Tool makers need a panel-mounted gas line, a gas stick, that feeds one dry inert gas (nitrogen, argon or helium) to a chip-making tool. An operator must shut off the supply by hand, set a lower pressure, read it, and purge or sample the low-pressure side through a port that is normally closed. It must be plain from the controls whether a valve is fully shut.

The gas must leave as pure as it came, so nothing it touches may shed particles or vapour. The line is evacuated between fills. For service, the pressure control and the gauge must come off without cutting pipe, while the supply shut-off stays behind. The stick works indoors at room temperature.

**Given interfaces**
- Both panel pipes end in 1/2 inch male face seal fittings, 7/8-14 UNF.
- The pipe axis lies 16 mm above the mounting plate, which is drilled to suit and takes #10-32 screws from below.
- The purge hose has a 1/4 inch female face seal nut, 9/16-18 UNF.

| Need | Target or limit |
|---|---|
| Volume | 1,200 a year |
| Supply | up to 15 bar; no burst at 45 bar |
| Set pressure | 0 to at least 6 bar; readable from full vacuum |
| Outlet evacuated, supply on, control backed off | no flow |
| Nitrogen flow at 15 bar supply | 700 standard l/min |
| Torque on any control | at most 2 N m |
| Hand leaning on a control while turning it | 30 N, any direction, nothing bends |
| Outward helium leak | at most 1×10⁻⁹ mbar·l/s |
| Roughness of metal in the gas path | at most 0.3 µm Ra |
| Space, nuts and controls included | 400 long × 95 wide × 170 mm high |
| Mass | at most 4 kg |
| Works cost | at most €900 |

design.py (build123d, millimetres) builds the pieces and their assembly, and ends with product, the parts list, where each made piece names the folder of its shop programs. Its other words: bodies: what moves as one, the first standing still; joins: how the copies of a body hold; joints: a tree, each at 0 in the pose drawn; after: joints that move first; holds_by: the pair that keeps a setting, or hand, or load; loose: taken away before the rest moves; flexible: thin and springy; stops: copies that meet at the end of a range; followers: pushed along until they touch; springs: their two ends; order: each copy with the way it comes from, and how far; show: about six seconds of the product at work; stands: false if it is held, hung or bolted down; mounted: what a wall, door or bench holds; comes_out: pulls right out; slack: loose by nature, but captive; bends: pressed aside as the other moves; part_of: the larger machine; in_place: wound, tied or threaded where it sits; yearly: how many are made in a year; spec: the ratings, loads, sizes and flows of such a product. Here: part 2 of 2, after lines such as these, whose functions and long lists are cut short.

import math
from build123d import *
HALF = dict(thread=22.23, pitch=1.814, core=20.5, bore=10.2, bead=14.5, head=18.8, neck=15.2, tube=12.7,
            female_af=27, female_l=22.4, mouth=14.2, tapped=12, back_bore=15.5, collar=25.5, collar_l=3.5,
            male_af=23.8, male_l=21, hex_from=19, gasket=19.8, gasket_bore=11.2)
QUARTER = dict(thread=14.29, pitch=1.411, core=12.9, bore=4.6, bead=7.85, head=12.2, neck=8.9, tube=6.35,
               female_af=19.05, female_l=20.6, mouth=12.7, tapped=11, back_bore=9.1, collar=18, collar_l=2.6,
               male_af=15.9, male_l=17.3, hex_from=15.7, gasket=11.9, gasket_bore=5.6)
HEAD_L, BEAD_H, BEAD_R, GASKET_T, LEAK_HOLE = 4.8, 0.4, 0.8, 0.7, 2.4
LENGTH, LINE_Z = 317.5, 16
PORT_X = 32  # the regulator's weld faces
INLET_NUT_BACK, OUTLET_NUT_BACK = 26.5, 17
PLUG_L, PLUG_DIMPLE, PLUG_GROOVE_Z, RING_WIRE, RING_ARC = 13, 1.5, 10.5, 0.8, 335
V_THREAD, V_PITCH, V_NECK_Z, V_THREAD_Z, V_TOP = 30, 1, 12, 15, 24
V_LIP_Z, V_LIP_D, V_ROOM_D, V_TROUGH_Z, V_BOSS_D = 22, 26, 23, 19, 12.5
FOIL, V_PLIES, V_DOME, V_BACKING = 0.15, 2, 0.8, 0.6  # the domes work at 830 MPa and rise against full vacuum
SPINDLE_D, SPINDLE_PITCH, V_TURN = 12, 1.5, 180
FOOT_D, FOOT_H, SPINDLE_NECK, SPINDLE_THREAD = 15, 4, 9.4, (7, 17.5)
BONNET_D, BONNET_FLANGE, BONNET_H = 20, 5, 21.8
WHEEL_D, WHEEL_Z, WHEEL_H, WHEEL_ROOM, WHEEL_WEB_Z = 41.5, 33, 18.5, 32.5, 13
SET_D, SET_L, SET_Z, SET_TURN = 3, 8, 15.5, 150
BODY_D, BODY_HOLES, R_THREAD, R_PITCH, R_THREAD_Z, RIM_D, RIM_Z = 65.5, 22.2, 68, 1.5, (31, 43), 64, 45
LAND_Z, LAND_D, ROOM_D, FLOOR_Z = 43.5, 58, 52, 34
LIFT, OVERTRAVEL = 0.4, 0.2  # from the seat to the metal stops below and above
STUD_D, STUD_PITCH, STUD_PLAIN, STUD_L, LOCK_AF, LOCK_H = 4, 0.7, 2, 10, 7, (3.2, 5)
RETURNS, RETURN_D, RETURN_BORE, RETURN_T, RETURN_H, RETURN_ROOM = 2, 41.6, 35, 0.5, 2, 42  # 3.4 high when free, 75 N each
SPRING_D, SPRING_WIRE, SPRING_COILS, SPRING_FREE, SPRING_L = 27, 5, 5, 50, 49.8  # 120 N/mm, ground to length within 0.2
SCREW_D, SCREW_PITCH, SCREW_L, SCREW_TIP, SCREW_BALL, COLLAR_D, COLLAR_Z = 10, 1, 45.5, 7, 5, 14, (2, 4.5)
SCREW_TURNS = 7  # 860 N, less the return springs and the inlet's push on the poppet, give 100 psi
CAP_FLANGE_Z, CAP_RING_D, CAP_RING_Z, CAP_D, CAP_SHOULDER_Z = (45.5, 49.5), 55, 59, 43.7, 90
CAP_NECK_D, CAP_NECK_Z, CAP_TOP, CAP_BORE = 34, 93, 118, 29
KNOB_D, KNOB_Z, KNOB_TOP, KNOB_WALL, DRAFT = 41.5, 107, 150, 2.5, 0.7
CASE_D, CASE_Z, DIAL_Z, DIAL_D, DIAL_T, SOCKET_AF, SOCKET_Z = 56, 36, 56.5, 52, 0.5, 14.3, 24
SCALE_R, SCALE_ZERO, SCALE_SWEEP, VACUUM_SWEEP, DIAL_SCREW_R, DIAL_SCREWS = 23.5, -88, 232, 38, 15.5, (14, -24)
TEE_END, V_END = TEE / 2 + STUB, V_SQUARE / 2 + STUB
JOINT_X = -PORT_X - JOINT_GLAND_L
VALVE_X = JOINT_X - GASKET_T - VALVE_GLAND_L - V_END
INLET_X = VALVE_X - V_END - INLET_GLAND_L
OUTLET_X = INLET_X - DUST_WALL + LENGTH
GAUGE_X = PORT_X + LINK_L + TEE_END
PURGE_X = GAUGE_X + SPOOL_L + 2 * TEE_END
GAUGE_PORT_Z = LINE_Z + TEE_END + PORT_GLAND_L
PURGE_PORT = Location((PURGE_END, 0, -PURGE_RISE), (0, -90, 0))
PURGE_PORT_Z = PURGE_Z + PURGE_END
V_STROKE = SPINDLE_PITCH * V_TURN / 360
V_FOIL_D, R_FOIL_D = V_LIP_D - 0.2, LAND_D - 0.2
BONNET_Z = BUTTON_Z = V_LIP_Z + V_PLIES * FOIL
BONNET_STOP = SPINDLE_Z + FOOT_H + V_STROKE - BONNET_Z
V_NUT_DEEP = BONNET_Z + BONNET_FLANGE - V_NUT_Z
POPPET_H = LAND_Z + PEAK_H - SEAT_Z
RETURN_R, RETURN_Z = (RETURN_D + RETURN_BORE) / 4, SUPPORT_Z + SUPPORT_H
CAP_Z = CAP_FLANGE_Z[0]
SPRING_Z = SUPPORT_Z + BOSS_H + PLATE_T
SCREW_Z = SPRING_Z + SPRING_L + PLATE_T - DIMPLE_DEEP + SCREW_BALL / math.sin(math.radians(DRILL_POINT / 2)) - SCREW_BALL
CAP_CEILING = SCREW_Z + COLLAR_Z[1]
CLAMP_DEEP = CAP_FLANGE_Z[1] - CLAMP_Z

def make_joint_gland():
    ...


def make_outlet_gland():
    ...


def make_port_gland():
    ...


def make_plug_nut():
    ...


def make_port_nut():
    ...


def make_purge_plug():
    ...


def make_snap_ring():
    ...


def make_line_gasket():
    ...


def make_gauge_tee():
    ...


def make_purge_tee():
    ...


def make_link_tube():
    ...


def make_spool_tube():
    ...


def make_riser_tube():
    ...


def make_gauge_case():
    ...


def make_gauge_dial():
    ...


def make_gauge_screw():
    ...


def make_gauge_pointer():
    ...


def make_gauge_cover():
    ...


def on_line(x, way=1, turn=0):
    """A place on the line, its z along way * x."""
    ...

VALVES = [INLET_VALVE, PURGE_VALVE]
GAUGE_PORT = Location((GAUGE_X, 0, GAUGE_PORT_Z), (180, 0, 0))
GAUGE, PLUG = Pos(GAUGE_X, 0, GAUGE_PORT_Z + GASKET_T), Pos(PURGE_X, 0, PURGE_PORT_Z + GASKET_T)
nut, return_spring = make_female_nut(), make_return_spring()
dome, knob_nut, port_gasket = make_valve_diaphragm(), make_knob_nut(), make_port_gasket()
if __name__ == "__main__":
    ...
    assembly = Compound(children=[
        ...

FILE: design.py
        on_line(JOINT_X, -1) * make_line_gasket(),  # Line gasket-1
        on_line(JOINT_X) * make_joint_gland(),  # Joint gland-1
        on_line(JOINT_X, 1, -15) * nut,  # Female nut-2
        on_line(PORT_X) * make_link_tube(),  # Link tube-1
        Pos(GAUGE_X, 0, LINE_Z) * make_gauge_tee(),  # Gauge tee-1
        Pos(PURGE_X, 0, LINE_Z) * make_purge_tee(),  # Purge tee-1
        on_line(GAUGE_X + TEE_END) * make_spool_tube(),  # Spool tube-1
        Pos(PURGE_X, 0, LINE_Z + TEE_END) * make_riser_tube(),  # Riser tube-1
        on_line(OUTLET_X, -1) * make_outlet_gland(),  # Outlet gland-1
        on_line(OUTLET_X - OUTLET_NUT_BACK, -1, -30) * nut,  # Female nut-3
        GAUGE_PORT * make_port_gland(),  # Port gland-1
        GAUGE_PORT * make_port_nut(),  # Port nut-1
        *[port * Pos(0, 0, -GASKET_T) * port_gasket for port in (GAUGE, PLUG)],  # Port gasket
        PLUG * make_purge_plug(),  # Purge plug-1
        PLUG * Rot(0, 0, 105) * make_plug_nut(),  # Plug nut-1
        PLUG * Pos(0, 0, PLUG_GROOVE_Z) * make_snap_ring(),  # Snap ring-1
        GAUGE * make_gauge_case(),  # Gauge case-1
        GAUGE * Rot(0, 0, 85) * make_plug_nut(),  # Gauge nut-1
        GAUGE * Pos(0, 0, DIAL_Z) * make_gauge_dial(),  # Gauge dial-1
        *[GAUGE * Rot(0, 0, turn) * Pos(DIAL_SCREW_R, 0, DIAL_Z + DIAL_T) * make_gauge_screw() for turn in DIAL_SCREWS],  # Gauge screw
        GAUGE * Location((0, 0, DIAL_Z + 1.7), (0, 0, SCALE_ZERO)) * make_gauge_pointer(),  # Gauge pointer-1
        GAUGE * make_gauge_cover(),  # Gauge cover-1
    ])


def made(name, material, finish, **more):
    return {name: {"folder": name.lower().replace(" ", "_"), "material": material, "finish": finish, **more}}


def threads(*listed, place=Pos()):
    """Threads along the z of place, each as (male, diameter, pitch, from, to)."""
    return [{"male": male, "d": d, "pitch": pitch, "from": point(place, 0, 0, a), "to": point(place, 0, 0, b)}
            for male, d, pitch, a, b in listed]


def female_thread(size):
    return threads((False, size["thread"], size["pitch"], -size["mouth"], size["tapped"] - size["mouth"]))


def male_thread(size, place=Pos()):
    return threads((True, size["thread"], size["pitch"], HEAD_L, size["hex_from"] - 3), place=place)


def point(place, *at):
    return [round(v, 4) for v in (place * Pos(*at)).position]


def way(place, *toward):
    return point(Rot(*place.orientation), *toward)


def put(copy, toward=None, travel=40):
    return {"put": [copy], **({"from": toward, "travel": travel} if toward else {})}


def aside(name, steps, toward, travel=40):
    """Pieces that are put together on the bench, and then go in as one."""
    return [{"group": name, "steps": steps}, put("@" + name, toward, travel)]


def plies(n):
    return [f"Valve diaphragm-{n + k * len(VALVES)}" for k in range(V_PLIES)]


def valve_steps(n):
    valve = VALVES[n - 1]
    up, down = way(valve, 0, 0, 1), way(valve, 0, 0, -1)
    return [put(f"Valve seat-{n}", up), *[put(ply, up) for ply in plies(n)],
            *aside(f"bonnet {n}", [put(f"Bonnet-{n}"), put(f"Spindle-{n}", down), put(f"Button-{n}", down)], up),
            put(f"Bonnet nut-{n}", up),
            put(f"Status disc-{n}", up),  # glued with the valve shut, in a jig on the spindle's square
            put(f"Valve knob-{n}", up),
            put(f"Set screw-{n}", way(valve * Rot(0, 0, SET_TURN), 1, 0, 0), 20), put(f"Face disc-{n}", up)]


UP, DOWN, AHEAD, BACK = [0, 0, 1], [0, 0, -1], [1, 0, 0], [-1, 0, 0]
WETTED, DRY, ALLOY, BRIGHT = "stainless steel 316L", "stainless steel 303", "nickel alloy C-22", "polished stainless"
GAUGE_UNIT = "high purity back-entry pressure gauge 50, 30 inHg to 100 psi, 1/4 face seal female"
GAUGE_COPIES = ["Gauge case-1", "Gauge nut-1", "Gauge dial-1", "Gauge screw-1", "Gauge screw-2", "Gauge pointer-1", "Gauge cover-1"]
NAMED_VALVES = list(zip((1, 2), ("inlet", "purge"), VALVES))
RETURN_SPRINGS = [f"Return spring-{k + 1}" for k in range(RETURNS)]
SET_FULL = -360 * SCREW_TURNS
PLUG_OFF = 360 * math.ceil(QUARTER["mouth"] / QUARTER["pitch"])

product = {
    "name": "High purity regulator gas stick",
    "yearly": 1200,
    "pieces": {
        **made("Regulator body", WETTED, BRIGHT, threads=threads((True, R_THREAD, R_PITCH, *R_THREAD_Z))),
        **made("Regulator seat", "PCTFE", "white plastic"),
        **made("Compression member", WETTED, BRIGHT),
        **made("Poppet", ALLOY, BRIGHT, threads=threads((True, STUD_D, STUD_PITCH, POPPET_H + STUD_PLAIN, POPPET_H + STUD_L))),
        **made("Regulator diaphragm", ALLOY, BRIGHT, flexible=True),  # half hard foil
        **made("Support ring", DRY, "stainless"),
        **made("Backing plate", DRY, "stainless"),
        **made("Range spring", "spring steel", "blackened steel"),
        **made("Spring plate", "brass C360", "brass"),
        **made("Adjusting screw", DRY, "stainless", threads=threads((True, SCREW_D, SCREW_PITCH, COLLAR_Z[1] + 3, SCREW_L))),
        **made("Cap", "brass C360", "nickel", threads=threads((False, SCREW_D, SCREW_PITCH, CAP_CEILING - CAP_Z, CAP_TOP - CAP_Z))),
        **made("Clamp nut", WETTED, BRIGHT, threads=threads((False, R_THREAD, R_PITCH, 0, CLAMP_DEEP - 4))),
        **made("Vent plug", "LDPE", "#c4c8c4 plastic", flexible=True),
        **made("Regulator knob", "ABS", "#12358c plastic"),
        **made("Knob cover", "PP", "#c6c8cc plastic"),
        **made("Inlet valve body", WETTED, BRIGHT, set=True, threads=threads((True, V_THREAD, V_PITCH, V_THREAD_Z, V_TOP))),
        **made("Purge valve body", WETTED, BRIGHT, set=True,
               threads=threads((True, V_THREAD, V_PITCH, V_THREAD_Z, V_TOP)) + male_thread(QUARTER, PURGE_PORT)),
        **made("Valve seat", "PCTFE", "white plastic"),
        **made("Valve diaphragm", "stainless spring steel 301", BRIGHT, flexible=True),
        **made("Button", "polyimide", "#8a5a1e plastic"),
        **made("Spindle", DRY, "silver", threads=threads((True, SPINDLE_D, SPINDLE_PITCH, *SPINDLE_THREAD))),
        **made("Bonnet", DRY, "stainless", threads=threads((False, SPINDLE_D, SPINDLE_PITCH, BONNET_STOP, BONNET_H))),
        **made("Bonnet nut", DRY, BRIGHT, threads=threads((False, V_THREAD, V_PITCH, 0, V_NUT_DEEP - 3))),
        **made("Status disc", "acrylic", "#0f5a38 plastic"),
        **made("Valve knob", "aluminium 6061-T6", "black anodised"),
        **made("Face disc", "PC", "white plastic"),
        **made("Inlet gland", WETTED, BRIGHT),
        **made("Valve gland", WETTED, BRIGHT),
        **made("Joint gland", WETTED, BRIGHT),
        **made("Outlet gland", WETTED, BRIGHT),
        **made("Port gland", WETTED, BRIGHT),
        **made("Female nut", "stainless steel 316", "stainless", threads=female_thread(HALF)),
        **made("Male nut", "stainless steel 316", "stainless", threads=male_thread(HALF)),
        **made("Plug nut", "stainless steel 316", "stainless", threads=female_thread(QUARTER)),
        **made("Port nut", "stainless steel 316", "stainless", threads=male_thread(QUARTER)),
        **made("Purge plug", WETTED, BRIGHT),
        **made("Snap ring", "stainless spring steel 301", "stainless", flexible=True),
        **made("Gauge tee", WETTED, BRIGHT),
        **made("Purge tee", WETTED, BRIGHT),
        **made("Link tube", WETTED, BRIGHT),
        **made("Spool tube", WETTED, BRIGHT),
        **made("Riser tube", WETTED, BRIGHT),
        **made("Dust cap", "LDPE", "#1c64a0 plastic", flexible=True),
        "Knob nut": {"bought": "ISO4035 M10x1", "finish": "stainless"},  # ISO 8675 in this fine pitch
        "Poppet nut": {"bought": "ISO10511 M4", "finish": "stainless"},
        "Return spring": {"bought": "wave spring washer for bearing 6004, 41.6 x 35 x 0.5, 75 N", "material": "spring steel",
                          "finish": "bright steel", "grams": 1.6, "flexible": True},
        "Set screw": {"bought": "ISO4026 M3x8", "finish": "stainless"},
        "Wave washer": {"bought": "DIN137 M10", "finish": "stainless"},
        "Line gasket": {"bought": "metal seal gasket 1/2 face seal", "material": "nickel alloy 200", "finish": "nickel", "grams": 1.3},
        "Port gasket": {"bought": "metal seal gasket 1/4 face seal", "material": "nickel alloy 200", "finish": "nickel", "grams": 0.5},
        "Gauge case": {"bought": GAUGE_UNIT, "material": WETTED, "finish": BRIGHT, "grams": 105},
        "Gauge nut": {"bought": GAUGE_UNIT, "material": WETTED, "finish": "stainless", "grams": 25, "threads": female_thread(QUARTER)},
        "Gauge dial": {"bought": GAUGE_UNIT, "material": "aluminium", "finish": "white paint", "grams": 3},
        "Gauge screw": {"bought": GAUGE_UNIT, "material": DRY, "finish": "stainless", "grams": 0.1},
        "Gauge pointer": {"bought": GAUGE_UNIT, "material": "aluminium", "finish": "black paint", "grams": 0.2},
        "Gauge cover": {"bought": GAUGE_UNIT, "material": "PC", "finish": "clear", "grams": 8},
    },
    "bodies": {
        "frame": ["Regulator body-1"],
        "adjuster": ["Adjusting screw-1", "Knob nut-1", "Knob nut-2", "Knob nut-3", "Wave washer-1", "Regulator knob-1", "Knob cover-1"],
        "spring plate": ["Spring plate-1"],
        "poppet": ["Poppet-1", "Regulator diaphragm-1", "Backing plate-1", "Poppet nut-1"],  # the diaphragm's rim stays clamped
        "pointer": ["Gauge pointer-1"],
        "inlet nut": ["Female nut-1"],
        "outlet nut": ["Female nut-3"],
        "dust cap": ["Dust cap-1"],
        "purge plug": ["Purge plug-1", "Plug nut-1", "Snap ring-1"],  # the nut turns freely on the plug
        **{f"{name} knob": [f"{piece}-{n}" for piece in ("Spindle", "Valve knob", "Set screw", "Face disc")] for n, name, _ in NAMED_VALVES},
        **{f"{name} button": [f"Button-{n}"] for n, name, _ in NAMED_VALVES},
    },
    "joins": [
        *[[a, b, "weld"] for a, b in (  # orbital butt welds under argon
            ("Inlet gland-1", "Inlet valve body-1"), ("Valve gland-1", "Inlet valve body-1"), ("Link tube-1", "Gauge tee-1"),
            ("Spool tube-1", "Gauge tee-1"), ("Spool tube-1", "Purge tee-1"), ("Outlet gland-1", "Purge tee-1"), ("Port gland-1", "Gauge tee-1"),
            ("Riser tube-1", "Purge tee-1"), ("Riser tube-1", "Purge valve body-1"))],
        # Bore welds: a mandrel centres the tube on its lip, and the electrode turns inside it
        *[[copy, "Regulator body-1", "weld"] for copy in ("Joint gland-1", "Link tube-1")],
        ["Regulator diaphragm-1", "Poppet-1", "weld"],  # laser seal weld
        ["Vent plug-1", "Cap-1", "press"],
        ["Knob cover-1", "Regulator knob-1", "snap"],
        ["Snap ring-1", "Purge plug-1", "snap"],
        *[join for n, name, _ in NAMED_VALVES for join in (
            [f"Valve seat-{n}", f"{name.title()} valve body-1", "stake"],
            [f"Status disc-{n}", f"Bonnet-{n}", "glue"], [f"Face disc-{n}", f"Valve knob-{n}", "glue"])],
    ],
    "joints": [
        {"name": "set pressure", "type": "screw", "on": "frame", "moves": "adjuster", "at": [0, 0, CAP_TOP], "axis": UP,
         "pitch": SCREW_PITCH, "range": [SET_FULL, 0]},
        {"name": "spring plate", "type": "slide", "on": "frame", "moves": "spring plate", "at": [0, 0, SCREW_Z], "axis": UP,
         "range": [-SCREW_TURNS * SCREW_PITCH, 0]},
        # Spring and gas move the poppet; it first opens between 1 and 1.6 turns, by the inlet pressure
        {"name": "poppet", "type": "slide", "on": "frame", "moves": "poppet", "at": [0, 0, LAND_Z], "axis": UP,
         "range": [-LIFT, 0], "after": {"set pressure": -900}, "holds_by": "load"},
        {"name": "pointer", "type": "hinge", "on": "frame", "moves": "pointer", "at": point(GAUGE, 0, 0, DIAL_Z), "axis": DOWN,
         "range": [-VACUUM_SWEEP, SCALE_SWEEP], "holds_by": "load"},
        {"name": "dust cap", "type": "slide", "on": "frame", "moves": "dust cap", "at": [INLET_X, 0, LINE_Z], "axis": BACK,
         "range": [0, 30], "loose": True},
        {"name": "purge plug", "type": "screw", "on": "frame", "moves": "purge plug", "at": point(PLUG, 0, 0, 0), "axis": UP,
         "pitch": QUARTER["pitch"], "range": [0, PLUG_OFF], "comes_out": True},
        {"name": "inlet nut", "type": "turn-slide", "on": "frame", "moves": "inlet nut", "at": [INLET_X, 0, LINE_Z], "axis": BACK,
         "range": [0, INLET_NUT_BACK], "after": {"dust cap": 30}, "slack": True},  # slid back, it hangs loose on the stub
        {"name": "outlet nut", "type": "turn-slide", "on": "frame", "moves": "outlet nut", "at": [OUTLET_X, 0, LINE_Z], "axis": AHEAD,
         "range": [0, OUTLET_NUT_BACK], "slack": True},  # slid back, it hangs loose on the tube
        *[joint for _, name, valve in NAMED_VALVES for joint in (
            {"name": f"{name} valve", "type": "screw", "on": "frame", "moves": f"{name} knob", "at": point(valve, 0, 0, WHEEL_Z),
             "axis": way(valve, 0, 0, 1), "pitch": SPINDLE_PITCH, "range": [0, V_TURN]},
            {"name": f"{name} button", "type": "slide", "on": "frame", "moves": f"{name} button", "at": point(valve, 0, 0, BUTTON_Z),
             "axis": way(valve, 0, 0, 1), "range": [0, V_STROKE]})],
    ],
    "stops": [
        # A shut valve stops on its seat and the open poppet on the compression member, each through its diaphragm
        {"joint": "set pressure", "at": 0, "between": ["Adjusting screw-1", "Cap-1"]},
        {"joint": "set pressure", "at": SET_FULL, "between": ["Knob nut-1", "Cap-1"]},
        {"joint": "poppet", "at": 0, "between": ["Poppet-1", "Regulator seat-1"]},
        {"joint": "inlet nut.slide", "at": INLET_NUT_BACK, "between": ["Female nut-1", "Inlet gland-1"]},
        {"joint": "outlet nut.slide", "at": OUTLET_NUT_BACK, "between": ["Female nut-3", "Outlet gland-1"]},
        *[{"joint": f"{name} valve", "at": V_TURN, "between": [f"Spindle-{n}", f"Bonnet-{n}"]} for n, name, _ in NAMED_VALVES],
    ],
    "followers": [
        {"joint": "spring plate", "between": ["Spring plate-1", "Adjusting screw-1"], "toward": 1},
        *[{"joint": f"{name} button", "between": [f"Button-{n}", f"Spindle-{n}"], "toward": 1} for n, name, _ in NAMED_VALVES],
    ],
    "bends": [*[[ply, f"Button-{n}"] for n in (1, 2) for ply in plies(n)],
              *[["Regulator diaphragm-1", copy] for copy in ("Regulator body-1", "Compression member-1")],
              *[[spring, "Backing plate-1"] for spring in RETURN_SPRINGS]],
    "springs": [{"copy": "Range spring-1", "from": ["poppet", [0, 0, SPRING_Z]], "to": ["spring plate", [0, 0, SPRING_Z + SPRING_L]]},
                *[{"copy": spring, "from": ["frame", [-RETURN_R, 0, RETURN_Z + k * RETURN_T]],
                   "to": ["poppet", [RETURN_R, 0, RETURN_Z + k * RETURN_T + RETURN_H]]} for k, spring in enumerate(RETURN_SPRINGS)],
                *[{"copy": ply, "from": ["frame", point(valve, V_FOIL_D / 2, 0, V_LIP_Z + k * FOIL)],
                   "to": [f"{name} button", point(valve, 0, 0, V_LIP_Z + k * FOIL + V_DOME)]}
                  for n, name, valve in NAMED_VALVES for k, ply in enumerate(plies(n))]],
    "order": [
        # Regulator and valves are each built and leak tested alone; each nut goes on its gland before the weld
        put("Regulator body-1"), put("Link tube-1", AHEAD),
        *aside("regulator inlet", [put("Joint gland-1"), put("Female nut-2", AHEAD, 60)], BACK),
        *aside("poppet set", [put("Poppet-1"), *[put(copy, UP) for copy in (
            "Regulator seat-1", "Compression member-1", "Regulator diaphragm-1", "Support ring-1", *RETURN_SPRINGS,
            "Backing plate-1", "Poppet nut-1")]], UP),  # a fixture holds ring and plate while the nut gets 1 N m
        put("Range spring-1", UP), put("Spring plate-1", UP),
        *aside("cap", [put("Cap-1"), put("Adjusting screw-1", DOWN, 110)], UP, 70),
        put("Clamp nut-1", UP, 120),  # greased, and tightened in a collet
        put("Vent plug-1", [0, -1, 0]),
        put("Knob nut-1", UP), put("Knob nut-2", UP),  # set to the top pressure, and jammed together
        put("Regulator knob-1", UP), put("Wave washer-1", UP), put("Knob nut-3", UP), put("Knob cover-1", UP),
        *aside("outlet run", [
            put("Gauge tee-1"),
            *aside("gauge port", [put("Port gland-1"), put("Port nut-1", DOWN)], UP),
            put("Spool tube-1", AHEAD), put("Purge tee-1", AHEAD),
            *aside("outlet", [put("Outlet gland-1"), put("Female nut-3", BACK)], AHEAD),
            *aside("purge valve", [put("Purge valve body-1"), put("Riser tube-1", DOWN), *valve_steps(2)], UP)], AHEAD),
        put("Line gasket-1", BACK),
        *aside("inlet valve", [
            put("Inlet valve body-1"),
            *aside("inlet", [put("Inlet gland-1"), put("Female nut-1", AHEAD)], BACK),
            *aside("valve outlet", [put("Valve gland-1"), put("Male nut-1", BACK)], AHEAD),
            *valve_steps(1)], BACK),
        put("Port gasket-2", UP),
        *aside("plug", [put("Purge plug-1"), put("Plug nut-1", UP), {"put": ["Snap ring-1"], "in_place": "opened"}], UP),
        put("Port gasket-1", UP), {"put": GAUGE_COPIES, "from": UP, "travel": 100},
        put("Dust cap-1", BACK),
    ],
    "show": [
        {"move": {"dust cap": 30}, "seconds": 0.6},
        {"move": {"inlet nut.slide": INLET_NUT_BACK, "outlet nut.slide": OUTLET_NUT_BACK}, "seconds": 0.6},
        {"move": {"inlet valve": V_TURN}, "seconds": 1},
        {"move": {"set pressure": 0.7 * SET_FULL, "poppet": -LIFT / 2, "pointer": 0.6 * SCALE_SWEEP}, "seconds": 2.5},
        {"move": {"inlet valve": 0}, "seconds": 0.8},
        {"move": {"purge plug": PLUG_OFF}, "seconds": 1},
        {"move": {"purge valve": V_TURN, "poppet": -LIFT, "pointer": 0}, "seconds": 1},
    ],
    "stands": False,
    "mounted": ["Regulator body-1", "Inlet valve body-1"],
    "part_of": "gas panel of a chip-making tool",
    "spec": {
        "size": [None, None, KNOB_TOP], "grams": 3400, "bar": 17.2, "range_c": [-40, 66], "meets": ["N2", "Ar", "He"],
        "wetted": [*[f"{piece}-1" for piece in (
            "Inlet gland", "Inlet valve body", "Line gasket", "Regulator body", "Regulator seat", "Poppet", "Compression member",
            "Regulator diaphragm", "Link tube", "Spool tube", "Riser tube", "Purge valve body", "Purge plug", "Outlet gland",
            "Valve gland", "Joint gland", "Port gland", "Gauge tee", "Purge tee", "Gauge case")],
            *[f"{piece}-{n}" for piece in ("Valve seat", "Valve diaphragm", "Port gasket") for n in (1, 2)]],
        "mates": [["Inlet gland-1", "face seal 1/2 female", [INLET_X, 0, LINE_Z], BACK],
                  ["Outlet gland-1", "face seal 1/2 female", [OUTLET_X, 0, LINE_Z], AHEAD],
                  ["Joint gland-1", "face seal 1/2 female", [JOINT_X, 0, LINE_Z], BACK],
                  ["Valve gland-1", "face seal 1/2 male", [JOINT_X - GASKET_T, 0, LINE_Z], AHEAD],
                  ["Port gland-1", "face seal 1/4 male", [GAUGE_X, 0, GAUGE_PORT_Z], UP],
                  ["Purge valve body-1", "face seal 1/4 male", [PURGE_X, 0, PURGE_PORT_Z], UP],
                  ["Regulator body-1", "base with two #10-32 holes", [0, 0, 0], DOWN],
                  ["Inlet valve body-1", "base with four #10-32 holes", [VALVE_X, 0, 0], DOWN],
                  ["Cap-1", "panel thread M45x1", [0, 0, CAP_RING_Z], UP]],
        "flows": [{"of": "nitrogen", "bar": 17.2, "in": [INLET_X + 3, 0, LINE_Z], "out": [OUTLET_X - 3, 0, LINE_Z],
                   "open": {"inlet valve": V_TURN, "set pressure": SET_FULL, "poppet": -LIFT},
                   "shut": shut} for shut in ({"inlet valve": 0, "set pressure": SET_FULL, "poppet": -LIFT},
                                              {"inlet valve": V_TURN, "set pressure": 0, "poppet": 0})],
        "loads": [{"in": "Spool tube-1", "bar": 17.2}, {"joint": "inlet valve", "newton_metres": 1.5},
                  {"joint": "purge valve", "newton_metres": 1.5}, {"joint": "set pressure", "newton_metres": 1.5}],
        "work": [{"drive": "set pressure", "by": "hand", "out": "spring plate", "travel": SCREW_TURNS * SCREW_PITCH, "newtons": 860},
                 {"drive": "inlet valve", "by": "hand", "out": "inlet button", "travel": V_STROKE, "newtons": 750}],
    },
}
